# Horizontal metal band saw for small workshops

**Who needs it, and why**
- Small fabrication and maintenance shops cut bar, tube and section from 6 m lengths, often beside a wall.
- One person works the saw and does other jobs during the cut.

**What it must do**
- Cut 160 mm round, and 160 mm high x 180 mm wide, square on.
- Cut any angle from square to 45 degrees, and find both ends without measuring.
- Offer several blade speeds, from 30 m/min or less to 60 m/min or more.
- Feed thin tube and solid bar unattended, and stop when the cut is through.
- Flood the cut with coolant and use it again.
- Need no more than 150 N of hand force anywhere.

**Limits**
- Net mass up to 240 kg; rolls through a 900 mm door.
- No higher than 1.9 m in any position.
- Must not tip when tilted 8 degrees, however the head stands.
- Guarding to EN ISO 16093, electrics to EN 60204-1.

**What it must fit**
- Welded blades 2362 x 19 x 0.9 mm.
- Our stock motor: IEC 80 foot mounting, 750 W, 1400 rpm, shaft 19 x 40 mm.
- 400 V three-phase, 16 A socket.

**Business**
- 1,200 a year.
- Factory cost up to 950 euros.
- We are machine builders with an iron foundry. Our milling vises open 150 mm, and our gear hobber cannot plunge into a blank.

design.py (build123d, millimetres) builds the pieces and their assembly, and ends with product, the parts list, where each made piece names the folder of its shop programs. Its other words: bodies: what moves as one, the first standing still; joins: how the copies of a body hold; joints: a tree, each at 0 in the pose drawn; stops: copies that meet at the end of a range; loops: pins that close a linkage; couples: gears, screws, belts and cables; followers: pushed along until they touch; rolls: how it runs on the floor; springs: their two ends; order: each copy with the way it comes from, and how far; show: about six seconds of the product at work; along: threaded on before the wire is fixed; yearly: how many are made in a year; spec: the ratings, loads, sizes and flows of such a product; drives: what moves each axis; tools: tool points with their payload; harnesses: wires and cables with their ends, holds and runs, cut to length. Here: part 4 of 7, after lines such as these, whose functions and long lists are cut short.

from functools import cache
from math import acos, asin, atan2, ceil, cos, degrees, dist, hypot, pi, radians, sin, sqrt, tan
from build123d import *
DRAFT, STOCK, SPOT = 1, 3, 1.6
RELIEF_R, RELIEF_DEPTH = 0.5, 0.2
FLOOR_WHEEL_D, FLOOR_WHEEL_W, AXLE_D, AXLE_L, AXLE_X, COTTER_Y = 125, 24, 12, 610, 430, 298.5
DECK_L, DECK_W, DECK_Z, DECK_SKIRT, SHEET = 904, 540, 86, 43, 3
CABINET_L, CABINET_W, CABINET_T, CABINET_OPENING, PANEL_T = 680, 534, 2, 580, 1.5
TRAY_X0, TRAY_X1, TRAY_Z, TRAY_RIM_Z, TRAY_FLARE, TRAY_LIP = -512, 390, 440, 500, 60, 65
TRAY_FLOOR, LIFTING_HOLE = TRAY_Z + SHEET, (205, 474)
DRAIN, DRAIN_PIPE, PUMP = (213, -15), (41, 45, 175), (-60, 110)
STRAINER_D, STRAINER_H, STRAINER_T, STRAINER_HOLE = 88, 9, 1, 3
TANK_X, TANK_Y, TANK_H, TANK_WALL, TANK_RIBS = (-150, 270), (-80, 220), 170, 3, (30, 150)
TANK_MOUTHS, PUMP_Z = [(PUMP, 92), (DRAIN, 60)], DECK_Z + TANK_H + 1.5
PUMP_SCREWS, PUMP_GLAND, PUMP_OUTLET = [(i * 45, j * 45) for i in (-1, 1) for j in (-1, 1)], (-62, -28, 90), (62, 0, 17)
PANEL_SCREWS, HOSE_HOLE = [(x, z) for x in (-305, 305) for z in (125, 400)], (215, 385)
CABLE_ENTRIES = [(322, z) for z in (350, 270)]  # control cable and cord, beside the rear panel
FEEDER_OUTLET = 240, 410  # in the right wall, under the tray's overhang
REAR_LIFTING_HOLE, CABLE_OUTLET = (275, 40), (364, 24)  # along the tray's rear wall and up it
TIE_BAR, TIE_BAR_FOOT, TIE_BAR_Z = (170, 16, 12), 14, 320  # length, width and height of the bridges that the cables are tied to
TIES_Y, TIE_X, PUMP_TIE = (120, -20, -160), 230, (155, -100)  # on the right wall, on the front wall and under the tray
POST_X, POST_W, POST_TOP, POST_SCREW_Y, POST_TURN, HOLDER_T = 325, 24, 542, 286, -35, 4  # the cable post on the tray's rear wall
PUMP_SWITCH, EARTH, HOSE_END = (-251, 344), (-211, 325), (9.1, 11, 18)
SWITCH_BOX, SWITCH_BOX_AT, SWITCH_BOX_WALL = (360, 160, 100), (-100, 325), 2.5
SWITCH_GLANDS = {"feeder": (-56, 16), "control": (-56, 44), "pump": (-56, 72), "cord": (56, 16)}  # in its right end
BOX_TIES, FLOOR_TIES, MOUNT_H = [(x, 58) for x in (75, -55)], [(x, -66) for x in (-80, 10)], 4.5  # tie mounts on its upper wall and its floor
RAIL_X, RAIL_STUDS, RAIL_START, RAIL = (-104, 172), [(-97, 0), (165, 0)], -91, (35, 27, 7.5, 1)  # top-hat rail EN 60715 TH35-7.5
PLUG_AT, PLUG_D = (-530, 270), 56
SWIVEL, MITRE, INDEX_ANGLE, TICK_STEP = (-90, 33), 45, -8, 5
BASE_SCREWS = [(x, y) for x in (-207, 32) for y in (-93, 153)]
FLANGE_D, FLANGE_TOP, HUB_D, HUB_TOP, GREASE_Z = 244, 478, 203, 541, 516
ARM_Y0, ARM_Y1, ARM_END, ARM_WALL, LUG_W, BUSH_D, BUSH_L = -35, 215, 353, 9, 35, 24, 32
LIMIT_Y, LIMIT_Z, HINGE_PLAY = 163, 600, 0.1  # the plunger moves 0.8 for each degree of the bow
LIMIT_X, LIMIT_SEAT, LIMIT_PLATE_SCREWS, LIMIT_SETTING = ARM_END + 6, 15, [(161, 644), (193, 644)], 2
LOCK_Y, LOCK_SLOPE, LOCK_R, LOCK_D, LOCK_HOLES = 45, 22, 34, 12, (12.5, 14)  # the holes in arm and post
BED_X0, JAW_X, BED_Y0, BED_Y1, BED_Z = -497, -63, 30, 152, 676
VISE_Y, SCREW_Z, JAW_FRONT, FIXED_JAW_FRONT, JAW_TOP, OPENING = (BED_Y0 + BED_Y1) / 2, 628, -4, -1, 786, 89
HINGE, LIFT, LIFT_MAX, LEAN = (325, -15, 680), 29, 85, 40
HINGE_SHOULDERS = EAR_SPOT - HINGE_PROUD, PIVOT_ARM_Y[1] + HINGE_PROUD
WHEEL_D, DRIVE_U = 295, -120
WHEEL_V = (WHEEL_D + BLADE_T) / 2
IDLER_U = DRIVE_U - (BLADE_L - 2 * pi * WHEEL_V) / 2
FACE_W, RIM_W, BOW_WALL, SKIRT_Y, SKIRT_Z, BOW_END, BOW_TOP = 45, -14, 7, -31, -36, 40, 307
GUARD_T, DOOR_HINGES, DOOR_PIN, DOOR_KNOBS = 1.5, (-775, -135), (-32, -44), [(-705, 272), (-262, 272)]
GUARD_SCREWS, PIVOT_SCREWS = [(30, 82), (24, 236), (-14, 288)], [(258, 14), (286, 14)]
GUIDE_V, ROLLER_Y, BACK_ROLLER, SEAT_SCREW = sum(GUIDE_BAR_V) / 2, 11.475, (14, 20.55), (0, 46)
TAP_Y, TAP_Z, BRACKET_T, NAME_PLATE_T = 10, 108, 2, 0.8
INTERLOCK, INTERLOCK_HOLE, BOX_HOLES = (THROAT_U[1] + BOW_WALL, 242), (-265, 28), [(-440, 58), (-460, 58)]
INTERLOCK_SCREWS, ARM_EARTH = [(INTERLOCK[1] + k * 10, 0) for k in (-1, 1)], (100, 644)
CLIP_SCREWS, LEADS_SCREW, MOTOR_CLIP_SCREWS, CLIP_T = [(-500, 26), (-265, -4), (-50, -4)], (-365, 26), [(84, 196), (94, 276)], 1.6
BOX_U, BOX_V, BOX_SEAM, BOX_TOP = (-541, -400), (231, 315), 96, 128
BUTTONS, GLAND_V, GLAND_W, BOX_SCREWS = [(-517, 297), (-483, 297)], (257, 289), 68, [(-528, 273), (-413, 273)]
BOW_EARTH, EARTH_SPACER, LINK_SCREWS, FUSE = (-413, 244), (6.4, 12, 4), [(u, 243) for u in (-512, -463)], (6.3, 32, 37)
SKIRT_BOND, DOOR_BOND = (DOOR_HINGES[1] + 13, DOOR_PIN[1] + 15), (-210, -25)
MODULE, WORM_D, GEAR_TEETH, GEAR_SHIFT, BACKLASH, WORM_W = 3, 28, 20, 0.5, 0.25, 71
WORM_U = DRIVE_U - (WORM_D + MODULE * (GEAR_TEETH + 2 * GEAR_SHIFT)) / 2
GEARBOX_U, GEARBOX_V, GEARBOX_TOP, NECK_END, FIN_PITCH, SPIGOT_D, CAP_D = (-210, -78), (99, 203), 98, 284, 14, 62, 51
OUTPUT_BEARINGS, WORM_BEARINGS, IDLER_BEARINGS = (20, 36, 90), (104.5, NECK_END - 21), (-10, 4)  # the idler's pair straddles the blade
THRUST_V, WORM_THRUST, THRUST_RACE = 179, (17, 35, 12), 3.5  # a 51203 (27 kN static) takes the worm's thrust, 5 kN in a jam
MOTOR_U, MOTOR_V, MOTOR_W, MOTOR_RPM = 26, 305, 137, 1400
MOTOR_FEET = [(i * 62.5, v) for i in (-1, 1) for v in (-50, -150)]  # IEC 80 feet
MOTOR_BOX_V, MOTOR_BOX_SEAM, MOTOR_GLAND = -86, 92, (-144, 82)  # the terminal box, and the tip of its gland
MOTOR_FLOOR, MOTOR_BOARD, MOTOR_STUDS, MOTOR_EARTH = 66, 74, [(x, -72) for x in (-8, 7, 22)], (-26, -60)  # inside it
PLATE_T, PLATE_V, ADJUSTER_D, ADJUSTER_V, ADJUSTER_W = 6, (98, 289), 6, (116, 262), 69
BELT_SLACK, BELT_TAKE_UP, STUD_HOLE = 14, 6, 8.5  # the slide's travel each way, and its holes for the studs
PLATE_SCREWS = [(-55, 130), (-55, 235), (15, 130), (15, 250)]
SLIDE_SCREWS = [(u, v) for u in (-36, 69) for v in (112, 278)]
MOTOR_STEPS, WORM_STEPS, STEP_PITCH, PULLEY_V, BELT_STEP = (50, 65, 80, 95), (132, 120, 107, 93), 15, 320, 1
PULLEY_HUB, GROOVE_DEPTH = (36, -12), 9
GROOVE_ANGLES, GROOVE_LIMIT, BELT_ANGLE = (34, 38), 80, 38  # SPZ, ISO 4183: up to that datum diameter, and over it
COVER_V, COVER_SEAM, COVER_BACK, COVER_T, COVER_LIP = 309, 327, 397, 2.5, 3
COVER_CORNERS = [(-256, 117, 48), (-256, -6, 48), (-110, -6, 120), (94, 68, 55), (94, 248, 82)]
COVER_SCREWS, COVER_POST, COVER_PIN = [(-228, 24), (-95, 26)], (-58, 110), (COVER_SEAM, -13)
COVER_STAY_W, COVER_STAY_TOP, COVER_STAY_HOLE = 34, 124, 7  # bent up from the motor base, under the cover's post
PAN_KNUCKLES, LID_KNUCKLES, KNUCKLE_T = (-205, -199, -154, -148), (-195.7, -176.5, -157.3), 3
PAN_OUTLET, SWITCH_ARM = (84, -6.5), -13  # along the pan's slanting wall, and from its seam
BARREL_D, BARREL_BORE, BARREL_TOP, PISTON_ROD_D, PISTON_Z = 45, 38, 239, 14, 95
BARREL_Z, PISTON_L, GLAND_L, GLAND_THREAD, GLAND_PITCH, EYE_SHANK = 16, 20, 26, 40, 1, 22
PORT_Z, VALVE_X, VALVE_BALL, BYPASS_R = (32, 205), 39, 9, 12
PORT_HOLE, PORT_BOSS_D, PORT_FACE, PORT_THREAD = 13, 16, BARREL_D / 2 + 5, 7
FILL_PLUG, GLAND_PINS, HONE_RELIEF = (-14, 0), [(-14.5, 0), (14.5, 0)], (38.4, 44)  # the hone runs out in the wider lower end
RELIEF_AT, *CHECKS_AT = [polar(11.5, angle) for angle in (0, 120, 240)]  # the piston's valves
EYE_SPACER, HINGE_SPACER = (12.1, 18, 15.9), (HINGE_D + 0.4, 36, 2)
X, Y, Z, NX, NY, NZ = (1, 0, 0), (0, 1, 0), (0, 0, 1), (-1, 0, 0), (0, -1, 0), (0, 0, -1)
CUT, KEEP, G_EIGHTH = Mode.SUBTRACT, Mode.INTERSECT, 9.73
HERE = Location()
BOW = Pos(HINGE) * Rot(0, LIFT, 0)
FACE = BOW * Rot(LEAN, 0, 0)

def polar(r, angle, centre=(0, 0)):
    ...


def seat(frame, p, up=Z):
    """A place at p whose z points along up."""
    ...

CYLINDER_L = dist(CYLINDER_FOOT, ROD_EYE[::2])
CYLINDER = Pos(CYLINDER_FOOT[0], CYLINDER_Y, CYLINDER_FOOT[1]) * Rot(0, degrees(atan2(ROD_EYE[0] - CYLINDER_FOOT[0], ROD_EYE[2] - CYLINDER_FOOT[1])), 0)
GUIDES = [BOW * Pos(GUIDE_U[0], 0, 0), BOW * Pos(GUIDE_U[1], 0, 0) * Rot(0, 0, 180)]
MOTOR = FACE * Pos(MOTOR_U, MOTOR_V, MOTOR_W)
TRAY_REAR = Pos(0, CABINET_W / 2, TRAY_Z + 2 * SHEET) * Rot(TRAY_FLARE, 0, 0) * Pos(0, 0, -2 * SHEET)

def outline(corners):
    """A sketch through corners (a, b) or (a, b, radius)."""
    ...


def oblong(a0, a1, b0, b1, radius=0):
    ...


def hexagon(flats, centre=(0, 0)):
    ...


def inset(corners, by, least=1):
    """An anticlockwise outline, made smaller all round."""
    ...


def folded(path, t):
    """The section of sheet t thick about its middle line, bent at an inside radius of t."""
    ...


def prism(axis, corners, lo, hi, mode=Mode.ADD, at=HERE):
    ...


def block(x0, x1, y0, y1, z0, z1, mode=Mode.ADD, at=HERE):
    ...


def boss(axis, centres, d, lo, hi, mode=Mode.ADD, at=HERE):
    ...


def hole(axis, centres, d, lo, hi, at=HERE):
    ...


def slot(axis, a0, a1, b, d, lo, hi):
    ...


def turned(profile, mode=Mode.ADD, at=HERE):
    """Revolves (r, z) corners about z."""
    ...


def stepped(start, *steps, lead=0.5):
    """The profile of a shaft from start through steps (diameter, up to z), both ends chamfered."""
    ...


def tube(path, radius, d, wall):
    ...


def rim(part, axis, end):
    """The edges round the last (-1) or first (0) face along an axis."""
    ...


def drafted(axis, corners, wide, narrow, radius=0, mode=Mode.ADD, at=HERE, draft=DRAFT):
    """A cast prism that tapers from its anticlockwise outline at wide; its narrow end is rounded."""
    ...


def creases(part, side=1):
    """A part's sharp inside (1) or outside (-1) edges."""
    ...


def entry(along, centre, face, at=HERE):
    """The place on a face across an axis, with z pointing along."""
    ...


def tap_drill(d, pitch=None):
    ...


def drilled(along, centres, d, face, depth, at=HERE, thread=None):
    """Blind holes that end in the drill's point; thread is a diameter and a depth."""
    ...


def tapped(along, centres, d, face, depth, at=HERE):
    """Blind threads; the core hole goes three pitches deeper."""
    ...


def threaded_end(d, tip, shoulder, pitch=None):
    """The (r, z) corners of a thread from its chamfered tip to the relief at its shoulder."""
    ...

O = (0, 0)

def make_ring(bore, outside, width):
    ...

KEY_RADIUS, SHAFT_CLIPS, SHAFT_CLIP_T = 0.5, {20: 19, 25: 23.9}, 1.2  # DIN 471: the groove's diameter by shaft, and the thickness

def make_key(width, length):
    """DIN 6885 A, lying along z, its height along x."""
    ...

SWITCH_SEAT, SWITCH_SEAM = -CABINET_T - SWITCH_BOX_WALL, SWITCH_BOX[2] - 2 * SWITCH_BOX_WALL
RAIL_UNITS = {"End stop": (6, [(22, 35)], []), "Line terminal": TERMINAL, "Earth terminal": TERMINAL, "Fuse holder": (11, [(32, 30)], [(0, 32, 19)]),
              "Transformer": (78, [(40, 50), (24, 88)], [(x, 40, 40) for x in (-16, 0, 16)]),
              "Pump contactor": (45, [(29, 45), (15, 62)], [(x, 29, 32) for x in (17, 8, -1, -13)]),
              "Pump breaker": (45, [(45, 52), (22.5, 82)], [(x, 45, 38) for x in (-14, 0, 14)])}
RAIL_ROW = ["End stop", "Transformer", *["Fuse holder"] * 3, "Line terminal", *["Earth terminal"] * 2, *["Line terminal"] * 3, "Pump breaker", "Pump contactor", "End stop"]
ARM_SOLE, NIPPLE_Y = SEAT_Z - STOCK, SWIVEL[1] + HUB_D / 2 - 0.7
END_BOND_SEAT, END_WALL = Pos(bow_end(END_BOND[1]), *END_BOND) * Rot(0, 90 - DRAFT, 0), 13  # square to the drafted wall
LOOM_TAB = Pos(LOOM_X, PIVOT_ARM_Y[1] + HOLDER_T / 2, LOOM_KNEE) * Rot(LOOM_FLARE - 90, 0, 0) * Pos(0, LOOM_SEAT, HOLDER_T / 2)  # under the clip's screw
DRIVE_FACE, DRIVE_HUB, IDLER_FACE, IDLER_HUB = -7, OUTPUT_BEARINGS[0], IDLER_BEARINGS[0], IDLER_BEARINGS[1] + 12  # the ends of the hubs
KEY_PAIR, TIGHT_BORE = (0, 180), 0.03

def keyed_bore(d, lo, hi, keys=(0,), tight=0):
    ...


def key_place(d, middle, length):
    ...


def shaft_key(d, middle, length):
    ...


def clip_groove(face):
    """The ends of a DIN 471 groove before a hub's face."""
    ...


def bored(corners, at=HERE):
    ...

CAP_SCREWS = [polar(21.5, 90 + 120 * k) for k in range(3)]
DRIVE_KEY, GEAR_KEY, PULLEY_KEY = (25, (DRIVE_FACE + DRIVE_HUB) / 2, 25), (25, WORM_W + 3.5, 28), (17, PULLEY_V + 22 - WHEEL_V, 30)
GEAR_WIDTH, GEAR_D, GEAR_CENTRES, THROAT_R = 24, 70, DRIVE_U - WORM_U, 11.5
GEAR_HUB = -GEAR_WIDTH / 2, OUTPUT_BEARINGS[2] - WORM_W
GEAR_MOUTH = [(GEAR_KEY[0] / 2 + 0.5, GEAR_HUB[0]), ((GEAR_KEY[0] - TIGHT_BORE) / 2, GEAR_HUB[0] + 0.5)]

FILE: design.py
def relieved(seats):
    """Reliefs at seats given as diameter, the shoulder's place, and the side of it on which the seat lies."""
    for d, z, side in seats:
        middle = d / 2 + RELIEF_R - RELIEF_DEPTH
        boss(Z, O, 2 * middle, *sorted((z, z + side * RELIEF_R)))
        add(Pos(0, 0, z + side * RELIEF_R) * Solid.make_torus(middle, RELIEF_R), mode=CUT)


OUTPUT_COLLAR = OUTPUT_BEARINGS[1] + 12, WORM_W + GEAR_HUB[0]
OUTPUT_END, DRAW_THREAD = clip_groove(DRIVE_FACE)[0] - 2.25, (8, 16)  # a screw draws the drive wheel on, so that no force passes the bearings
OUTPUT_RELIEFS = [(25, OUTPUT_COLLAR[0], -1), (25, OUTPUT_COLLAR[1], 1)]


def output_shaft_profile(stock=0):
    """The drive wheel's seat, two bearings, the seal's collar with a lead-in for its lip, then worm wheel and top bearing."""
    start, r = OUTPUT_COLLAR[0], (30 + stock) / 2
    profile = stepped(OUTPUT_END, (25.01 + stock if stock else 24.99, DRIVE_HUB), (25.01 + stock, start), (2 * r, OUTPUT_COLLAR[1]),
                      (25.01 + stock, OUTPUT_BEARINGS[2] + 12), lead=1 + stock / 2)
    edge = profile.index((r, start))
    return [*profile[:edge], (14.2, start), (r, start + (r - 14.2) * 3), *profile[edge + 1:]]


def make_output_shaft():
    with BuildPart() as part:
        turned(output_shaft_profile())
        relieved(OUTPUT_RELIEFS)
        tapped(Z, O, DRAW_THREAD[0], OUTPUT_END, DRAW_THREAD[1])
        turned(oblong(SHAFT_CLIPS[DRIVE_KEY[0]] / 2, DRIVE_KEY[0], *clip_groove(DRIVE_FACE)), CUT)
        add([Rot(0, 0, turn) * key_place(*key) * shaft_key(*key) for key in (DRIVE_KEY, GEAR_KEY) for turn in KEY_PAIR], mode=CUT)
    return part.part


GEAR_BLANK = stepped(GEAR_HUB[0], (GEAR_D, GEAR_WIDTH / 2), (40, GEAR_HUB[1] - 2), (30.5, GEAR_HUB[1]))


def gap_flank(radius, z, side):
    """The angle to which the worm's thread sweeps out the wheel at a radius, z off the middle plane, as the two roll together."""
    pitch_r, tip, angles = MODULE * GEAR_TEETH / 2, WORM_D / 2 + 1.05 * MODULE, []
    for k in range(100):
        r = tip - (tip - max(WORM_D / 2 - MODULE, abs(z))) * k / 100
        x = GEAR_CENTRES - sqrt(r ** 2 - z ** 2)
        flank = (pi * MODULE / 2 + BACKLASH) / 2 - (r - WORM_D / 2) * tan(radians(20)) + side * MODULE / 2 * asin(z / r)
        if x < radius:
            angles += [turn - (radius * sin(turn) - flank) / pitch_r for turn in (acos(x / radius), -acos(x / radius))]
    return side * degrees(max(angles))


def tooth_gap(z):
    """The section of a gap between the worm wheel's teeth."""
    root, foot = (GEAR_CENTRES - sqrt((WORM_D / 2 + depth * MODULE) ** 2 - z ** 2) for depth in (1.25, 1))
    radii = [foot + (GEAR_D / 2 + 0.7 - foot) * (k / 5) ** 1.5 for k in range(6)]
    left, right = ([polar(radius, gap_flank(radius, z, side)) for radius in radii] for side in (-1, 1))
    floor = [left[0], polar(root, (gap_flank(foot, z, -1) + gap_flank(foot, z, 1)) / 2), right[0]]
    with BuildSketch(Plane.XY.offset(z)) as section:
        with BuildLine():
            add([Edge.make_spline(points, parameters=list(range(len(points)))) for points in (left[::-1], floor, right)])
            Line(right[-1], left[-1])
        make_face()
    return section.sketch


def make_worm_wheel():
    """Throated, with flanks that the worm's own form generates: they touch it along a line, at 400 MPa for 60 N m. The teeth are shifted outward for a thick root."""
    with BuildPart() as gap:
        loft([tooth_gap((GEAR_WIDTH / 2 + 0.4) * k / 4) for k in range(-4, 5)])
    with BuildPart() as part:
        turned(GEAR_BLANK)
        Torus(GEAR_CENTRES, THROAT_R, mode=CUT)
        with PolarLocations(0, GEAR_TEETH, 180 / GEAR_TEETH):
            add(gap.part, mode=CUT)
        keyed_bore(GEAR_KEY[0], *GEAR_HUB, KEY_PAIR, TIGHT_BORE)  # keyed hub 25
        bored(GEAR_MOUTH)
    return part.part


WORM_HALF, WORM_NECK, WORM_SHOULDERS = 20, 20, (WORM_BEARINGS[0] + 10 - WHEEL_V, THRUST_V - WHEEL_V)
WORM_RUN_OUT, WORM_COLLAR, NECK_R = 28, 28, 1.5  # where the thrust collar starts, its diameter, and the necks' fillets
WORM_RELIEFS = [(17, WORM_SHOULDERS[0], -1), (17, WORM_SHOULDERS[1], 1)]
WORM_GROOVE = [(WORM_D / 2 + h, side * (pi * MODULE / 4 + h * tan(radians(20)))) for h, side in ((-1.25 * MODULE, -1), (MODULE + 0.5, -1), (MODULE + 0.5, 1), (-1.25 * MODULE, 1))]


def worm_shaft_profile(stock=0):
    """A sliding journal, the worm between its necks, the thrust bearing's collar and seat, a free length, and the seats of bearing and pulley."""
    tight, easy = 17.01 + stock, 17.01 + stock if stock else 16.99
    profile = stepped(WORM_BEARINGS[0] - WHEEL_V, (easy, WORM_SHOULDERS[0]), (WORM_NECK, -WORM_HALF), (WORM_D + 2 * MODULE, WORM_HALF), (WORM_NECK, WORM_RUN_OUT),
                      (WORM_COLLAR, WORM_SHOULDERS[1]), (tight, WORM_SHOULDERS[1] + 6), (tight if stock else 16.9, WORM_BEARINGS[1] - WHEEL_V - 1),
                      (tight, NECK_END - WHEEL_V), (easy, PULLEY_V + 45 - WHEEL_V), lead=1 + stock / 2)
    return [(r, z, NECK_R) if r == WORM_NECK / 2 and z >= -WORM_HALF else (r, z) for r, z in profile]


def make_worm_shaft():
    """Single start, right-handed; z = 0 is the middle of the mesh."""
    lead = pi * MODULE
    turn = Solid.sweep((Plane.XZ.location * outline(WORM_GROOVE)).face(), Wire([Edge.make_helix(lead, lead, WORM_D / 2)]), is_frenet=True)
    with BuildPart() as part:
        turned(worm_shaft_profile())
        relieved(WORM_RELIEFS)
        for k in range(-3, 3):
            add(Pos(0, 0, k * lead) * turn, mode=CUT)
        add(key_place(*PULLEY_KEY) * shaft_key(*PULLEY_KEY), mode=CUT)
    return part.part


CAP_NOSE, CAP_T, CAP_SLEEVE = WORM_BEARINGS[1] + 10 - NECK_END, 4, PULLEY_V + PULLEY_HUB[1] - 2 - NECK_END
CAP_PROFILE, CAP_BORE = stepped(CAP_NOSE, (34.9, 0), (CAP_D, CAP_T), (34, CAP_SLEEVE)), [(14.5, CAP_NOSE), (14, CAP_NOSE + 1.5), (14, 0), (9, 0), (9, CAP_SLEEVE)]


def make_worm_cap():
    """Its nose bears on the outer bearing and holds the seal; its sleeve covers the shaft up to the pulley."""
    with BuildPart() as part:
        turned(CAP_PROFILE)
        bored(CAP_BORE)
        hole(Z, CAP_SCREWS, 4.5, 0, CAP_T)
    return part.part


def vee(d, z, depth, over=2, angle=BELT_ANGLE):
    """The section of an SPZ belt or groove about the datum diameter d."""
    return [(d / 2 + h, z + side * (4.25 + h * tan(radians(angle / 2)))) for h, side in ((over, -1), (-depth, -1), (-depth, 1), (over, 1))]


PULLEY_RECESS = [(21, -STOCK), (52, -STOCK), (45, 24, 3), (22, 24, 3)]


def pulley_blank(steps):
    return stepped(PULLEY_HUB[1], (PULLEY_HUB[0], 0), *[(d + 4, (k + 1) * STEP_PITCH) for k, d in enumerate(steps)])


def pulley_grooves(steps):
    return [vee(d, (k + 0.5) * STEP_PITCH, GROOVE_DEPTH, 3, GROOVE_ANGLES[d > GROOVE_LIMIT]) for k, d in enumerate(steps)]


def step_pulley(steps, bore):
    turned(pulley_blank(steps))
    for groove in pulley_grooves(steps):
        turned(groove, CUT)
    keyed_bore(bore, PULLEY_HUB[1], len(steps) * STEP_PITCH)
    hole(Y, (0, PULLEY_HUB[1] / 2), 6, -PULLEY_HUB[0] / 2, 0)


def make_motor_pulley():
    with BuildPart() as part:
        step_pulley(MOTOR_STEPS, 19)  # keyed hub 19
    return part.part


def make_worm_pulley():
    with BuildPart() as part:
        step_pulley(WORM_STEPS, 17)  # keyed hub 17
        turned(PULLEY_RECESS, CUT)
    return part.part


def make_belt():
    """XPZ section, good for 750 W on the 50 pulley. The worm pulley's axis is z, the motor's lies along +x; no cogs."""
    span, big, small = hypot(MOTOR_U - WORM_U, MOTOR_W - WORM_W), WORM_STEPS[BELT_STEP] / 2, MOTOR_STEPS[BELT_STEP] / 2
    angle = degrees(acos((big - small) / span))
    with BuildPart() as part:
        for r, x, start, wrap in ((big, 0, angle, 360 - 2 * angle), (small, span, -angle, 2 * angle)):
            revolve(Pos(x, 0) * Rot(0, 0, start) * Plane.XZ.location * outline(vee(2 * r, 0, 6)), Axis((x, 0, 0), Z), wrap)
        for side in (angle, -angle):
            run = Vector(polar(small, side, (span, 0))) - Vector(polar(big, side))
            extrude(Rot(0, 0, side) * Plane.XZ.location * outline(vee(2 * big, 0, 6)), run.length, dir=run.normalized())
    return part.part


def make_motor():
    """IEC 80 foot motor; the shaft's shoulder is the origin, and the shaft points along +y."""
    along = Rot(-90, 0, 0)
    with BuildPart() as part:
        turned([(0, 0), (30, 0), (34, -8), (68, -12, 5), (68, -26), (61, -26), (61, -146), (74, -146), (74, -222, 8), (58, -242, 6), (0, -242)], at=along)
        with Locations(*[Rot(0, angle, 0) * Pos(0, -86, 66) for angle in range(-108, 109, 12) if abs(angle) > 30]):
            Box(3, 120, 14)
        for side in (-1, 1):
            prism(Y, [(side * 26, -52), (side * 36, -80), (side * 75, -80), (side * 75, -70), (side * 46, -70, 3), (side * 40, -44)], -164, -36)
        hole(Z, MOTOR_FEET, 10, -80, -70)
        # Terminal box with its gland; rating plate
        box, (tip, high) = Pos(0, MOTOR_BOX_V), MOTOR_GLAND
        prism(Z, oblong(-40, 40, -40, 40, 6), 44, MOTOR_BOX_SEAM, at=box)
        prism(Y, hexagon(20, (0, high)), tip + 10, MOTOR_BOX_V - 40)
        boss(Y, (0, high), 17, tip, tip + 10)
        # Its room, and the earth screw's seat, whose ribs keep the lug from turning
        prism(Z, oblong(-37, 37, -37, 37, 4), MOTOR_FLOOR, MOTOR_BOX_SEAM, CUT, box)
        hole(Y, (0, high), 8.2, tip, MOTOR_BOX_V)
        prism(Z, oblong(-8, 8, -20, 8, 2), MOTOR_FLOOR, MOTOR_BOARD, at=Pos(*MOTOR_EARTH))
        for x in (-5.6, 2.6):
            block(x, x + 3, -18, -11, MOTOR_BOARD, MOTOR_BOARD + 4, at=Pos(*MOTOR_EARTH))
        hole(Z, MOTOR_EARTH, 4, MOTOR_FLOOR, MOTOR_BOARD)
        block(-14, 14, -135, -50, 70, 74, at=Rot(0, -48, 0))
        # Fan cowl: its screws and grille
        for angle in (0, 120, 240):
            turned([(0, 73), (4, 73), (4, 76.5, 2), (0, 76.5)], at=Rot(0, angle, 0) * Pos(0, -196, 0))
        with Locations(*[(i * 9, -241, j * 9) for i in range(-5, 6) for j in range(-5, 6) if hypot(i, j) < 5.2]):
            Box(6, 10, 6, mode=CUT)
        hole(Y, O, 20.1, -140, 0)
    return part.part


def make_motor_board():
    """U1, V1 and W1 stand in front; the row behind is linked as the star point."""
    (left, front), _, (right, _) = MOTOR_STUDS
    back = front + 15
    with BuildPart() as part:
        prism(Z, oblong(left - 8, right + 8, front - 8, back + 6, 2), MOTOR_FLOOR, MOTOR_BOARD)
        prism(Z, oblong(left - 4, right + 4, back - 4, back + 4, 3), MOTOR_BOARD, MOTOR_BOARD + 4)
        boss(Z, [(x, y) for x, _ in MOTOR_STUDS for y in (front, back)], 4, MOTOR_BOARD, MOTOR_BOARD + 8)
    return part.part


def make_motor_lid():
    """The terminal box's lid, with its four captive screws."""
    box = Pos(0, MOTOR_BOX_V)
    with BuildPart() as part:
        prism(Z, oblong(-46, 46, -46, 46, 8), MOTOR_BOX_SEAM, 108, at=box)
        loft([box * Pos(0, 0, z) * outline(oblong(-half, half, -half, half, 8)) for z, half in ((108, 42), (118, 38))])
        boss(Z, [(i * 39, j * 39) for i in (-1, 1) for j in (-1, 1)], 8, 108, 113, at=box)
        prism(Z, oblong(-36, 36, -36, 36, 6), MOTOR_BOX_SEAM, 114, CUT, box)
    return part.part


def make_motor_shaft():
    """IEC 80: 19 x 40, with its key."""
    with BuildPart() as part:
        turned(stepped(-139.9, (20, 0), (19, 40)))
        add(Pos(6, 0, 22) * make_key(6, 30))
    return part.part


BASE_U, MOTOR_SLIDE_U = (-75, 122), (-54, 110)  # free edge, and the middle of the bent edge


def motor_plate(u0, u1, w):
    """Plate with two ears bent up for the adjusters; a spanner reaches the motor's feet between them."""
    v0, v1, root = ADJUSTER_V[0] + 16, ADJUSTER_V[1] - 16, u1 - 2 * PLATE_T
    prism(Y, folded([(u0, w + PLATE_T / 2), (u1, w + PLATE_T / 2), (u1, ADJUSTER_W + 12)], PLATE_T), *PLATE_V)
    block(root, u1 + PLATE_T, v0, v1, w, MOTOR_W, CUT)
    block(root, u1 + PLATE_T / 2, v0 + PLATE_T, v1 - PLATE_T, w, w + PLATE_T)


def motor_base_blank():
    with BuildPart() as part:
        motor_plate(*BASE_U, FACE_W)
        knee_v, knee_w = COVER_V - PLATE_T / 2, FACE_W + PLATE_T / 2
        stay = folded([(PLATE_V[1] - PLATE_T, knee_w), (knee_v, knee_w), (knee_v, COVER_STAY_TOP)], PLATE_T)
        prism(X, stay, BASE_U[0], BASE_U[0] + COVER_STAY_W)
        for u, v in MOTOR_FEET:  # room for the heads of the motor's studs
            slot(Z, MOTOR_U + u - BELT_SLACK, MOTOR_U + u + BELT_TAKE_UP, MOTOR_V + v, 14, FACE_W, FACE_W + PLATE_T)
    return part.part


def make_motor_base():
    with BuildPart() as part:
        add(motor_base_blank())
        hole(X, [(v, ADJUSTER_W) for v in ADJUSTER_V], ADJUSTER_D + 1, BASE_U[1] - PLATE_T, BASE_U[1] + PLATE_T)
        for u, v in PLATE_SCREWS:
            turned([(0, 0), (9, 0), (4.5, -4.5), (4.5, -PLATE_T), (0, -PLATE_T)], CUT, Pos(u, v, FACE_W + PLATE_T))
        hole(Z, SLIDE_SCREWS, 6, FACE_W, FACE_W + PLATE_T)
        hole(Z, MOTOR_CLIP_SCREWS, 5, FACE_W, FACE_W + PLATE_T)
        hole(Y, COVER_POST, COVER_STAY_HOLE, COVER_V - PLATE_T, COVER_V)
    return part.part


def motor_slide_blank():
    with BuildPart() as part:
        motor_plate(*MOTOR_SLIDE_U, FACE_W + PLATE_T)
        for u, v in SLIDE_SCREWS:
            slot(Z, u - BELT_TAKE_UP, u + BELT_SLACK, v, 6.6, FACE_W, FACE_W + 2 * PLATE_T)
    return part.part


def make_motor_slide():
    with BuildPart() as part:
        add(motor_slide_blank())
        hole(X, [(v, ADJUSTER_W) for v in ADJUSTER_V], ADJUSTER_D, MOTOR_SLIDE_U[1] - PLATE_T, MOTOR_SLIDE_U[1] + PLATE_T)
        hole(Z, MOTOR_FEET, STUD_HOLE, FACE_W, FACE_W + 2 * PLATE_T, Pos(MOTOR_U, MOTOR_V))
    return part.part


PAN, LID = (COVER_V, 6), (COVER_BACK, 16)  # the closed face and its edge's radius
PAN_PIN_HOLE, LID_PIN_HOLE, LID_SWING = 3.9, 4.3, 95
COVER_ROOM = COVER_BACK - COVER_V - 2 * COVER_T
PAN_SLANT = degrees(atan2(COVER_CORNERS[3][1] - COVER_CORNERS[2][1], COVER_CORNERS[3][0] - COVER_CORNERS[2][0]))
PAN_GLAND = entry(NZ, PAN_OUTLET, 0, Pos(COVER_CORNERS[2][0], COVER_SEAM, COVER_CORNERS[2][1]) * Rot(0, -PAN_SLANT, 0) * Rot(-2, 0, 0))
LID_SWITCH_HOLES = [(k * 10, COVER_ROOM + RIM_W) for k in (-1, 1)]


def cover_solid(closed, radius, wall=0):
    with BuildPart() as part:
        drafted(Y, inset(COVER_CORNERS, wall), COVER_SEAM, closed + (wall if closed < COVER_SEAM else -wall), radius - wall, draft=2)
    return part.part


def cover_shell(half, knuckles, reach):
    """One half of the belt cover. The lid's hinge knuckles have a heel that stops on the pan."""
    (v, w), side = COVER_PIN, 1 if half is LID else -1
    knuckle = [(0, 9, 0), (0, 5, 0), (-5, 4.8, 4), *reach, (12, 9, 0)]
    add(cover_solid(*half))
    for u in knuckles:
        prism(X, [(v + side * a, w + b, radius) for a, b, radius in knuckle], u, u + KNUCKLE_T)
    add(cover_solid(*half, COVER_T), mode=CUT)

def belt_pan_moulding():
    """A lip round the seam takes the lid's edge, except along the hinge."""
    with BuildPart() as lip:
        for end in (-2, COVER_LIP):
            drafted(Y, inset(COVER_CORNERS, -0.9 - COVER_T), COVER_SEAM, COVER_SEAM + end, 1.2, draft=2)
        drafted(Y, inset(COVER_CORNERS, -0.9), COVER_SEAM + COVER_LIP, COVER_SEAM, 0.6, CUT, draft=3)
        block(-300, 100, COVER_V, COVER_BACK, -20, 10, CUT)
    with BuildPart() as part:
        add(lip.part)
        cover_shell(PAN, PAN_KNUCKLES, [(-5, -4.8, 4), (0, -5, 0), (5, -4.8, 4)])
        fillet([edge for edge in creases(part) if edge.center().Z > 12], 0.7)
        prism(Z, [(x, PAN_OUTLET[1] + y) for x, y in ((-9, 0), (-10, -9), (10, -9), (9, 0), (10, 9), (-10, 9))], 0, 6, CUT, PAN_GLAND)  # a gap in the lip for the gland
        hole(Y, (WORM_U, WORM_W), 56, COVER_V, COVER_V + COVER_T)
        slot(Y, MOTOR_U - BELT_SLACK, MOTOR_U + BELT_TAKE_UP, MOTOR_W, 42, COVER_V, COVER_V + COVER_T)
        hole(Y, COVER_SCREWS, 6.6, COVER_V, COVER_V + COVER_T)
    return part.part


def make_belt_pan():
    with BuildPart() as part:
        add(belt_pan_moulding())
        hole(Y, COVER_POST, 6.6, COVER_V, COVER_V + COVER_T)
        hole(Z, O, 8.2, -COVER_T - 1, 1, PAN_GLAND)
        hole(X, COVER_PIN, PAN_PIN_HOLE, PAN_KNUCKLES[0], PAN_KNUCKLES[-1] + KNUCKLE_T)
    return part.part


def belt_lid_moulding():
    with BuildPart() as part:
        cover_shell(LID, LID_KNUCKLES, [(-6.5, -9, 1), (0, -9.3, 0), (5, -9, 4)])
    return part.part


def make_belt_lid():
    with BuildPart() as part:
        add(belt_lid_moulding())
        hole(Y, COVER_POST, 7, COVER_BACK - COVER_T, COVER_BACK)
        hole(X, COVER_PIN, LID_PIN_HOLE, LID_KNUCKLES[0], LID_KNUCKLES[-1] + KNUCKLE_T)
    return part.part


def make_switch_bracket():
    """Clamped under the cover's post; it holds the interlock against the lid."""
    with BuildPart() as part:
        x = SWITCH_ARM + BRACKET_T / 2
        prism(Y, folded([(9, BRACKET_T / 2), (x, BRACKET_T / 2), (x, LID_SWITCH_HOLES[0][1] + 7)], BRACKET_T), -16, 16)
        hole(Z, O, 6.6, 0, BRACKET_T)
        hole(X, LID_SWITCH_HOLES, 4.5, SWITCH_ARM, SWITCH_ARM + BRACKET_T)
    return part.part


def make_cover_post():
    with BuildPart() as part:
        length = COVER_ROOM - BRACKET_T
        prism(Z, hexagon(12), 0, length)
        tapped(Z, O, 6, 0, 14)
        tapped(NZ, O, 6, length, 14)
    return part.part


# ---------------------------------------------------------------- starter
BOX_CATCHES = [Pos(u, sum(BOX_V) / 2, BOX_SEAM) * Rot(0, 0, turn) for u, turn in zip(BOX_U, (180, 0))]


def make_starter_box():
    with BuildPart() as part:
        corners = oblong(*BOX_U, *BOX_V, 8)
        prism(Z, inset(corners, 1), FACE_W, BOX_SEAM)
        prism(Z, corners, BOX_SEAM - 5, BOX_SEAM)
        prism(Z, inset(corners, 2.6), BOX_SEAM, BOX_SEAM + 4)
        prism(Z, inset(corners, 4), FACE_W + 3, BOX_SEAM + 4, CUT)
        hole(X, [(v, GLAND_W) for v in GLAND_V], 16, *BOX_U)
        for catch in BOX_CATCHES:
            prism(Y, [(-1, -5), (0, -5), (2, -2), (2, 0), (-1, 0)], -12, 12, at=catch)
        hole(Z, BOX_SCREWS, 5.5, FACE_W, FACE_W + 3)
        # Drilled for the interlocks' cables, the terminal strip and the earth screw
        hole(Y, BOX_HOLES, 8, BOX_V[1] - 5, BOX_V[1])
        hole(Z, LINK_SCREWS, 4.5, FACE_W, FACE_W + 3)
        hole(Z, BOW_EARTH, EARTH_SPACER[1] + 0.5, FACE_W, FACE_W + 3)
    return part.part


def make_starter_lid():
    with BuildPart() as part:
        corners = oblong(*BOX_U, *BOX_V, 8)
        prism(Z, corners, BOX_SEAM, BOX_TOP)
        fillet(rim(part, Axis.Z, -1), 5)
        # A bead round the seam, and a catch at each end
        drafted(Z, inset(corners, -0.8), BOX_SEAM, BOX_SEAM + 2.5, 0.6)
        for catch in BOX_CATCHES:
            prism(Y, [(-1, 0), (2.5, 0), (2.5, 10, 2), (-1, 14)], -12, 12, at=catch)
            block(1, 2.5, -8, 8, 3, 7, CUT, catch)
        prism(Z, inset(corners, 2.6), BOX_SEAM, BOX_TOP - 3, CUT)
        hole(Z, BUTTONS, 22.3, BOX_TOP - 3, BOX_TOP)  # 22 hole
    return part.part


def make_button_body():
    with BuildPart() as part:
        turned([(0, -22), (11.15, -22), (11.15, 0), (14.5, 0), (14.5, 6, 1.5), (11.6, 6), (11.6, 1), (5, 1), (5, -14), (0, -14)])
        hole(Y, [(x, z) for x, _, z in BUTTON_CLAMPS], 3.4, -12, -5)
    return part.part


def make_button_cap():
    with BuildPart() as part:
        turned([(0, -8), (4.95, -8), (4.95, 4), (11.5, 4), (11.5, 9, 2), (0, 9)])
    return part.part


def make_door_switch():
    with BuildPart() as part:
        prism(X, oblong(-15, 15, -8, 8, 2), 0, 10)
        hole(X, [(-10, 0), (10, 0)], 4.3, 0, 10)
        hole(Z, (5, 0), 4.1, -8, 0)
        hole(Z, (5, 0), 6.2, -5, 0)
    return part.part


def make_door_plunger():
    with BuildPart() as part:
        turned([(0, RIM_W), (2, RIM_W, 1.5), (2, -3), (3, -3), (3, -1), (0, -1)])
    return part.part


STRIP_CLAMPS, EARTH_CLAMPS, CLAMP_TOP = [((k - 3.5) * 5, 0) for k in range(8)], [(0, y) for y in range(12, 31, 6)], 14


def make_terminal_strip():
    """Four ways, each with two push-in clamps."""
    half = dist(*LINK_SCREWS) / 2
    with BuildPart() as part:
        prism(Z, oblong(-half - 5, half + 5, -6, 6, 3), 0, 4)
        prism(Z, oblong(4.3 - half, half - 4.3, -6, 6, 1), 4, CLAMP_TOP)
        hole(Z, [(-half, 0), (half, 0)], 4.3, 0, 4)
        hole(Z, STRIP_CLAMPS, 3, 5, CLAMP_TOP)
    return part.part


def make_earth_block():
    """Four push-in clamps on one metal foot."""
    with BuildPart() as part:
        prism(Z, oblong(-6, 6, -6, 34, 3), 0, 0.8)
        prism(Z, oblong(-6, 6, 8, 34, 3), 0.8, CLAMP_TOP)
        hole(Z, O, 6.4, 0, 0.8)
        hole(Z, EARTH_CLAMPS, 3, 5, CLAMP_TOP)
    return part.part


# The mouths of the starter's clamps. Its maker links 14 to the coil's A1, and A2 to the overload's 96
STARTER_CLAMPS = {**{name: (-40, y, 38) for name, y in (("L1", -15), ("L2", -5), ("L3", 5))}, **{name: (6, y, 38) for name, y in (("A1", -5), ("14", 5), ("13", 15))},
                  **{name: (41, y, 36) for name, y in (("T1", -15), ("T2", -5), ("T3", 5), ("95", 15))}}
BUTTON_CLAMPS = [(x, -10.5, -16) for x in (-4, 4)]


def make_contactor():
    """With its thermal overload relay plugged on at +x."""
    with BuildPart() as part:
        prism(Y, [(-46, 0), (46, 0), (46, 36), (36, 36), (36, 50), (12, 50), (12, 38), (0, 38), (0, 54), (-34, 54), (-34, 38), (-46, 38)], -22, 22)
        hole(Z, [at[:2] for at in STARTER_CLAMPS.values()], 6, 30, 40)
    return part.part


# ---------------------------------------------------------------- downfeed cylinder
def barrel_mouth(bore=BARREL_BORE):
    """From the top down: the gland's M40x1, its relief, and a lead-in for the seals."""
    r = GLAND_THREAD / 2
    return [(radius, BARREL_TOP - depth) for radius, depth in ((r, 0), (r, 10), (r + 0.1, 10), (r + 0.1, 13), (r - 0.55, 13), (bore / 2, 16))]


def make_barrel():
    with BuildPart() as part:
        turned([(BARREL_BORE / 2, BARREL_Z), (BARREL_D / 2, BARREL_Z), (BARREL_D / 2, BARREL_TOP, 0.8), *barrel_mouth()])
        hole(Z, O, HONE_RELIEF[0], BARREL_Z, HONE_RELIEF[1])
        hole(X, [(0, z) for z in PORT_Z], PORT_HOLE, 0, BARREL_D)
    return part.part


PORT_BOSS = stepped(BARREL_BORE / 2 + 0.5, (PORT_HOLE - 0.1, BARREL_D / 2), (PORT_BOSS_D, PORT_FACE))


def make_port_boss():
    with BuildPart() as part:
        turned(PORT_BOSS)
        hole(Z, O, G_EIGHTH, 0, PORT_FACE)  # G1/8 port
    return part.part


FOOT_PROFILE, FOOT_FLATS = stepped(-14, (BARREL_D, BARREL_Z), (HONE_RELIEF[0] - 0.2, 22), lead=1.5), 39.6


def make_barrel_foot():
    with BuildPart() as part:
        low, high = FOOT_PROFILE[0][1], FOOT_PROFILE[-1][1]
        turned(FOOT_PROFILE)
        for turn in (0, 180):
            block(-20, 20, FOOT_FLATS / 2, BARREL_D, low, BARREL_Z - 1, CUT, Rot(0, 0, turn))
        hole(Y, O, 12, -25, 25)
        # The cylinder is filled upside down through this hole
        hole(Z, FILL_PLUG, 5, low, high)
        hole(Z, FILL_PLUG, 6, low, low + 19)
        hole(Z, FILL_PLUG, 11, low, low + 7.5)
    return part.part


def o_ring_groove(r, root, start, width):
    return [(r, start), (root, start), (root, start + width), (r, start + width)]


# O-ring grooves as root diameter, start and width
GLAND_GROOVE, ROD_GROOVE, PISTON_GROOVE, WIPER = (34.8, -22, 2.7), (18.1, -17, 3.4), (33, 8, 4), (PISTON_ROD_D, 20, 4)


def gland_profile():
    r, thread, (root, start, width) = BARREL_BORE / 2 - 0.03, GLAND_THREAD / 2, GLAND_GROOVE
    return [(0, -GLAND_L), (r - 0.6, -GLAND_L), (r, 1.5 - GLAND_L), *o_ring_groove(r, root / 2, start, width), (r, -10), (thread, -9), (thread, -1), (thread - 1, 0), (0, 0)]


def make_cylinder_gland():
    with BuildPart() as part:
        root, start, width = ROD_GROOVE
        turned(gland_profile())
        hole(Z, O, PISTON_ROD_D, -GLAND_L, 0)
        hole(Z, O, root, start, start + width)
        hole(Z, O, WIPER[1], -WIPER[2], 0)
        drilled(NZ, GLAND_PINS, 4, 0, 4)
    return part.part


def make_wiper():
    bore, outside, high = WIPER
    with BuildPart() as part:
        turned([(bore / 2 + 1, 0), (outside / 2 + 0.1, 0), (outside / 2 + 0.1, high), (bore / 2 + 1.5, high), (bore / 2 + 0.5, high + 1),
                (bore / 2 - 0.2, high + 1), (bore / 2 + 1, high / 2)])
    return part.part


def piston_profile():
    r, (root, start, width) = BARREL_BORE / 2 - 0.04, PISTON_GROOVE
    return [(0, 0), (r - 0.5, 0), (r, 1), *o_ring_groove(r, root / 2, start, width), (r, PISTON_L - 1), (r - 0.5, PISTON_L), (0, PISTON_L)]


# Valves as ball, seat, bore, the seat's depth from the screw's side, and the screw's thread
CHECK_VALVE, RELIEF_VALVE, VALVE_SCREW_L = (5, 3.8, 6.8, 16, 8), (4, 2, 5, 15, 6), 4
CHECK_SPRING, RELIEF_SPRING = (4.5, 5.2, 9.2), (3.2, 4.4, 8)  # the balls lift at 0.2 and at 25 bar
CHECK_PLACES, RELIEF_PLACE = [entry(Z, at, 0) for at in CHECKS_AT], entry(NZ, RELIEF_AT, PISTON_L)


def seated(ball, seat_d, bore, depth, thread):
    """The place of a valve's ball."""
    return Pos(0, 0, depth - (ball ** 2 - seat_d ** 2) ** 0.5 / 2)


def make_piston():
    """Two balls let oil down freely while the bow is lifted, 65 cm3/s at 0.45 bar, and seat as it sinks. A third lets it up if the bow is forced down."""
    with BuildPart() as part:
        turned(piston_profile())
        hole(Z, O, 10, 0, PISTON_L)
        for (_, seat_d, bore, depth, thread), places in ((CHECK_VALVE, CHECK_PLACES), (RELIEF_VALVE, [RELIEF_PLACE])):
            for place in places:
                hole(Z, O, seat_d, 0, PISTON_L, place)
                hole(Z, O, bore, 0, depth, place)
                hole(Z, O, thread, 0, VALVE_SCREW_L + 2, place)
    return part.part


def make_check_spring():
    return make_ring(*CHECK_SPRING)


def make_relief_spring():
    return make_ring(*RELIEF_SPRING)


def make_ball(d):
    with BuildPart() as part:
        Sphere(d / 2)
    return part.part


def make_hollow_screw(d):
    with BuildPart() as part:
        turned(stepped(0, (d, VALVE_SCREW_L)))
        prism(Z, hexagon(d / 2), 0, VALVE_SCREW_L, CUT)
    return part.part


def make_o_ring(bore, cord):
    with BuildPart() as part:
        Torus((bore + cord) / 2, cord / 2)
    return part.part


def piston_rod_profile(d=PISTON_ROD_D - 0.06):
    """M10 for the piston's nut, the piston's seat, the rod, and M8 for the eye."""
    shoulder, eye, tip = PISTON_Z + PISTON_L, CYLINDER_L - EYE_SHANK, PISTON_Z - 14
    return [*threaded_end(10, tip, PISTON_Z + 3), (4.98, PISTON_Z + 3), (4.98, shoulder), (d / 2, shoulder), (d / 2, eye - 2.5), (6.2, eye), *threaded_end(8, eye + 11, eye)[::-1]]


def make_piston_rod():
    with BuildPart() as part:
        turned(piston_rod_profile())
    return part.part


EYE_OUTLINE, EYE_Y = [(-8, -EYE_SHANK, 1), (8, -EYE_SHANK, 1), (13, 11, 11), (-13, 11, 11)], (-6.9, 6.9)


def make_rod_eye():
    with BuildPart() as part:
        prism(Y, EYE_OUTLINE, *EYE_Y)
        hole(Y, O, 12, *EYE_Y)
        hole(Z, O, 8, -EYE_SHANK, -9)
        hole(Z, O, tap_drill(8), -EYE_SHANK, 0)
    return part.part


def make_eye_spacer():
    return make_ring(*EYE_SPACER)


NEEDLE_SEAT, NEEDLE_TURNS = -3, (-1, 7)  # from shut on its seat to wide open, at 1 mm a turn
ORIFICE, NEEDLE_TIP, NEEDLE_TAPER = 2, 6, 1 / 30  # one turn feeds the blade at about 55 mm/min, two at 160


def make_needle_valve():
    """Angle valve: G1/8 male along -x, G1/8 female below."""
    with BuildPart() as part:
        prism(Z, hexagon(16), -22, 12)
        boss(Z, O, 12, 12, 18)
        prism(X, hexagon(13), PORT_FACE - VALVE_X, -6)
        boss(X, O, G_EIGHTH, PORT_FACE - PORT_THREAD - VALVE_X, -6)
        hole(X, O, 4, -25, 0)
        hole(Z, O, 6, NEEDLE_SEAT, 20)
        hole(Z, O, ORIFICE, -22, 0)
        hole(Z, O, 4, -22, NEEDLE_SEAT - NEEDLE_TIP)
        hole(Z, O, G_EIGHTH, -22, -14)
    return part.part


def make_needle():
    with BuildPart() as part:
        r, root = ORIFICE / 2 - 0.01, NEEDLE_SEAT - NEEDLE_TURNS[0]
        turned([(0, root - NEEDLE_TIP), (r - NEEDLE_TIP * NEEDLE_TAPER / 2, root - NEEDLE_TIP), (r, root), (3, NEEDLE_SEAT + 4), (3, 20), (8.5, 20, 1), (8.5, 31, 2), (0, 31)])
    return part.part


def make_shutoff_valve():
    """Mini ball valve: G1/8 male above, 6 mm compression nut below."""
    with BuildPart() as part:
        boss(Z, O, G_EIGHTH, 0, 7)
        prism(Z, hexagon(17), -30, 0)
        prism(Z, hexagon(12), -42, -30)
        boss(X, (0, -12), 11, 0, 20)
        hole(X, (0, -12), 5, 0, 20)
        with Locations((0, 0, -12)):
            Sphere(VALVE_BALL / 2 + 0.02, mode=CUT)
        hole(Z, O, 4, -42, 7)
        hole(Z, O, 6, -42, -34)
    return part.part


def make_port_union():
    with BuildPart() as part:
        boss(Z, O, G_EIGHTH, -PORT_THREAD, 0)
        prism(Z, hexagon(12), 0, 16)
        hole(Z, O, 4, -PORT_THREAD, 16)
        hole(Z, O, 6, 8, 16)
    return part.part


BYPASS = [(VALVE_X, 0, PORT_Z[1] - 56), (VALVE_X, 0, PORT_Z[0] + 34), (73, 0, PORT_Z[0] + 34), (73, 0, PORT_Z[0]), (PORT_FACE + 8, 0, PORT_Z[0])]


def make_bypass_tube():
    return tube(BYPASS, BYPASS_R, 6, 1)


# ---------------------------------------------------------------- places
PANEL = Pos(0, CABINET_W / 2 + PANEL_T, 0) * Rot(90, 0, 0)
ON_PUMP = Pos(*PUMP, PUMP_Z)
CONTROLS = entry(Y, SWITCH_BOX_AT, -SWITCH_SEAT - CABINET_W / 2)
EARTH_STUD = entry(Y, EARTH, CABINET_T + EARTH_SPACER[2] - CABINET_W / 2) * Rot(0, 0, 180)
LOCK_FINGER = BOW * Pos(0, LOCK_Y - HINGE[1], 0)
HINGE_ENDS = [entry(out, O, y, BOW) for out, y in zip((NY, Y), HINGE_SHOULDERS)]
BED_END = Pos(BED_X0, VISE_Y, SCREW_Z)
PISTON = CYLINDER * Pos(0, 0, PISTON_Z)
SWITCH = seat(HERE, (PUMP_SWITCH[0], -CABINET_W / 2, PUMP_SWITCH[1]), NY)
LIMIT = Plane((LIMIT_X, LIMIT_Y, LIMIT_Z), Z, Y).location
WHEELS = [seat(HERE, (x, side * (DECK_W / 2 + 0.2), FLOOR_WHEEL_D / 2), (0, side, 0)) for x in (-AXLE_X, AXLE_X) for side in (-1, 1)]
OUTPUT = FACE * Pos(DRIVE_U, WHEEL_V, 0) * Rot(0, 0, 180)
IDLER = FACE * Pos(IDLER_U, WHEEL_V, 0)
SLIDE = FACE * Pos(0, WHEEL_V, 0)
SIDE_ROLLERS = [guide * Pos(0, y, 0) for guide in GUIDES for y in (-ROLLER_Y, ROLLER_Y)]
BACK_ROLLERS = [seat(guide, (BACK_ROLLER[0], -3.5, BACK_ROLLER[1]), Y) for guide in GUIDES]
TAP = GUIDES[0] * Pos(-27, TAP_Y - 2, TAP_Z)
VALVE = CYLINDER * Pos(VALVE_X, 0, PORT_Z[1])
MOTOR_PULLEY = seat(FACE, (MOTOR_U, PULLEY_V, MOTOR_W), Y)
ARM_BOND = entry(X, ARM_EARTH, ARM_END) * Rot(0, 0, -45)
BOW_BOND = FACE * Pos(*BOW_EARTH, FACE_W + EARTH_SPACER[2]) * Rot(0, 0, 90)
DOOR_BONDS = [entry(Y, SKIRT_BOND, SKIRT_Y + BOW_WALL, BOW) * Rot(0, 0, 95), FACE * Pos(*DOOR_BOND, RIM_W) * Rot(0, 0, -90)]
LINKS = FACE * Pos((LINK_SCREWS[0][0] + LINK_SCREWS[1][0]) / 2, LINK_SCREWS[0][1], FACE_W + 3)
POST_FOOT = entry(Y, COVER_POST, COVER_V + COVER_T, FACE)
LID_SWITCH = seat(POST_FOOT, (SWITCH_ARM - 10, 0, LID_SWITCH_HOLES[0][1]), NZ)
CLIPS = [entry(Y, at, COVER_V, FACE) for at in CLIP_SCREWS]
LOOM_CLIP, LEADS_CLIP = BOW * LOOM_TAB * Rot(0, 0, 90), entry(Y, LEADS_SCREW, COVER_V, FACE)
POST_CLIP = Pos(POST_X, POST_SCREW_Y, POST_TOP) * Rot(0, 0, POST_TURN)
MOTOR_CLIPS = [entry(NZ, at, FACE_W, FACE) * Rot(0, 0, turn) for at, turn in zip(MOTOR_CLIP_SCREWS, (-130, 90))]
GUARD_SEATS = [entry(NZ, at, RIM_W - GUARD_T, FACE) for at in GUARD_SCREWS]
END_LUG = FACE * END_BOND_SEAT * Rot(0, 0, -60)
LOCK_WASHERS = [GUARD_SEATS[1] * Pos(0, 0, CLIP_T), *[place * Pos(0, 0, 0.8) for place in (END_LUG, DOOR_BONDS[1])]]
MOTOR_LUGS = [MOTOR * Pos(*at, MOTOR_BOARD) * Rot(0, 0, 180) for at in (*MOTOR_STUDS, MOTOR_EARTH)]
CONTACTOR = FACE * Pos(sum(BOX_U) / 2, sum(BOX_V) / 2, FACE_W + 3)
TIE_BARS = [*[Plane((CABINET_L / 2 - CABINET_T, y, TIE_BAR_Z), NY, NX).location for y in TIES_Y], Plane((TIE_X, CABINET_T - CABINET_W / 2, TIE_BAR_Z), NX, Y).location,
            Plane((*PUMP_TIE, TRAY_Z), Y, NZ).location]
PLUG = seat(HERE, (*PLUG_AT, PLUG_D / 2), NY)
HOSE_TAILS = [seat(ON_PUMP, PUMP_OUTLET, X), entry(X, O, -44, TAP) * Rot(0, 0, 180)]


def on_rail(name):
    widths = [RAIL_UNITS[unit][0] for unit in RAIL_ROW]
    return [CONTROLS * Pos(RAIL_START + sum(widths[:k]) + widths[k] / 2, 0) for k, unit in enumerate(RAIL_ROW) if unit == name]


def on_worm(v):
    return seat(FACE, (WORM_U, v, WORM_W), Y)


AT = {
    # Stand and coolant
    "Deck": [HERE],
    "Cabinet": [HERE],
    "Cross member": [Pos(x, 0, TRAY_Z) for x, _ in BASE_SCREWS[::2]],
    "Chip tray": [HERE],
    "Drain pipe": [seat(HERE, (*DRAIN, TRAY_Z), NZ)],
    "Strainer": [Pos(*DRAIN, TRAY_FLOOR)],
    "Strainer spacer": [Pos(*DRAIN, TRAY_FLOOR)],
    "Strainer screw": [Pos(*DRAIN, TRAY_FLOOR + STRAINER_H)],
    "Strainer nut": [entry(NZ, DRAIN, TRAY_Z)],
    "Rear panel": [PANEL],
    "Panel screw": [entry(NZ, at, 0, PANEL) for at in PANEL_SCREWS],
    "Clinch nut": [entry(NY, at, CABINET_W / 2 - CABINET_T) for at in PANEL_SCREWS],
    "Grommet": [PANEL * Pos(*HOSE_HOLE)],
    "Tray grommet": [entry(NX, LIFTING_HOLE, TRAY_X1)],
    "Tray gland": [entry(NZ, CABLE_OUTLET, 0, TRAY_REAR)],
    "Axle": [seat(HERE, (x, 0, FLOOR_WHEEL_D / 2), Y) for x in (-AXLE_X, AXLE_X)],
    "Floor wheel": WHEELS,
    "Axle washer": [place * Pos(0, 0, FLOOR_WHEEL_W + 0.3) for place in WHEELS],
    "Cotter": [place * Pos(0, 0, FLOOR_WHEEL_W + 4.3) for place in WHEELS],
    "Tank": [Pos(0, 0, DECK_Z)],
    "Tank insert": [Pos(*PUMP) * Pos(x, y, DECK_Z + TANK_H) for x, y in PUMP_SCREWS],
    "Pump": [ON_PUMP],
    "Pump screw": [ON_PUMP * Pos(x, y, 6) for x, y in PUMP_SCREWS],
    "Pump gland": [seat(ON_PUMP, PUMP_GLAND, NY)],
    "Pump hose clamp": HOSE_TAILS[:1],
    "Hose end": [place * Pos(0, 0, -HOSE_END[2] / 2) for place in HOSE_TAILS],
    "Cabinet gland": [entry(X, FEEDER_OUTLET, CABINET_L / 2), *[entry(Y, at, CABINET_W / 2) for at in CABLE_ENTRIES]],
    "Gland nut": [entry(NX, FEEDER_OUTLET, CABINET_L / 2 - CABINET_T), *[entry(NY, at, CABINET_W / 2 - CABINET_T) for at in CABLE_ENTRIES], entry(Z, CABLE_OUTLET, SHEET, TRAY_REAR)],
    "Tie bar": TIE_BARS,
    "Cable post": [HERE],
    "Post clip": [POST_CLIP],
    "Tie mount": [*[entry(Y, at, SWITCH_BOX_WALL - SWITCH_BOX[1] / 2, CONTROLS) for at in BOX_TIES], *[CONTROLS * Pos(*at) for at in FLOOR_TIES]],
    "Pump switch": [SWITCH],
    "Switch box": [CONTROLS],
    "Switch box lid": [CONTROLS],
    "Switch box gland": [entry(X, at, SWITCH_BOX[0] / 2, CONTROLS) for at in SWITCH_GLANDS.values()],
    "Rail": [CONTROLS],
    "Rail stud": [CONTROLS * Pos(*at, -SWITCH_BOX_WALL) for at in RAIL_STUDS],
    "Rail nut": [CONTROLS * Pos(*at, RAIL[3]) for at in RAIL_STUDS],
    **{name: on_rail(name) for name in RAIL_UNITS},
    "Fuse": [entry(Y, (0, FUSE[2]), -FUSE[1] / 2, place) for place in on_rail("Fuse holder")],
    "Switch guard": [SWITCH],
    "Switch nut": [SWITCH * Pos(0, 0, 2)],
    "Earth screw": [seat(HERE, (EARTH[0], -CABINET_W / 2, EARTH[1]), NY)],
    "Earth lug": [EARTH_STUD],
    "Earth nut": [EARTH_STUD * Pos(0, 0, 0.8)],
    # Swivel
    "Swivel base": [HERE],
    "Base screw": [seat(HERE, (x, y, TRAY_Z - SHEET), NZ) for x, y in BASE_SCREWS],
    "Swivel arm": [HERE],
    "Grease nipple": [entry(Y, (SWIVEL[0], GREASE_Z), NIPPLE_Y)],
    "Hinge bush": [entry(Y, HINGE[::2], ARM_Y0 + 0.5), entry(NY, HINGE[::2], ARM_Y1 - 0.5)],
    "Top disc": [HERE],
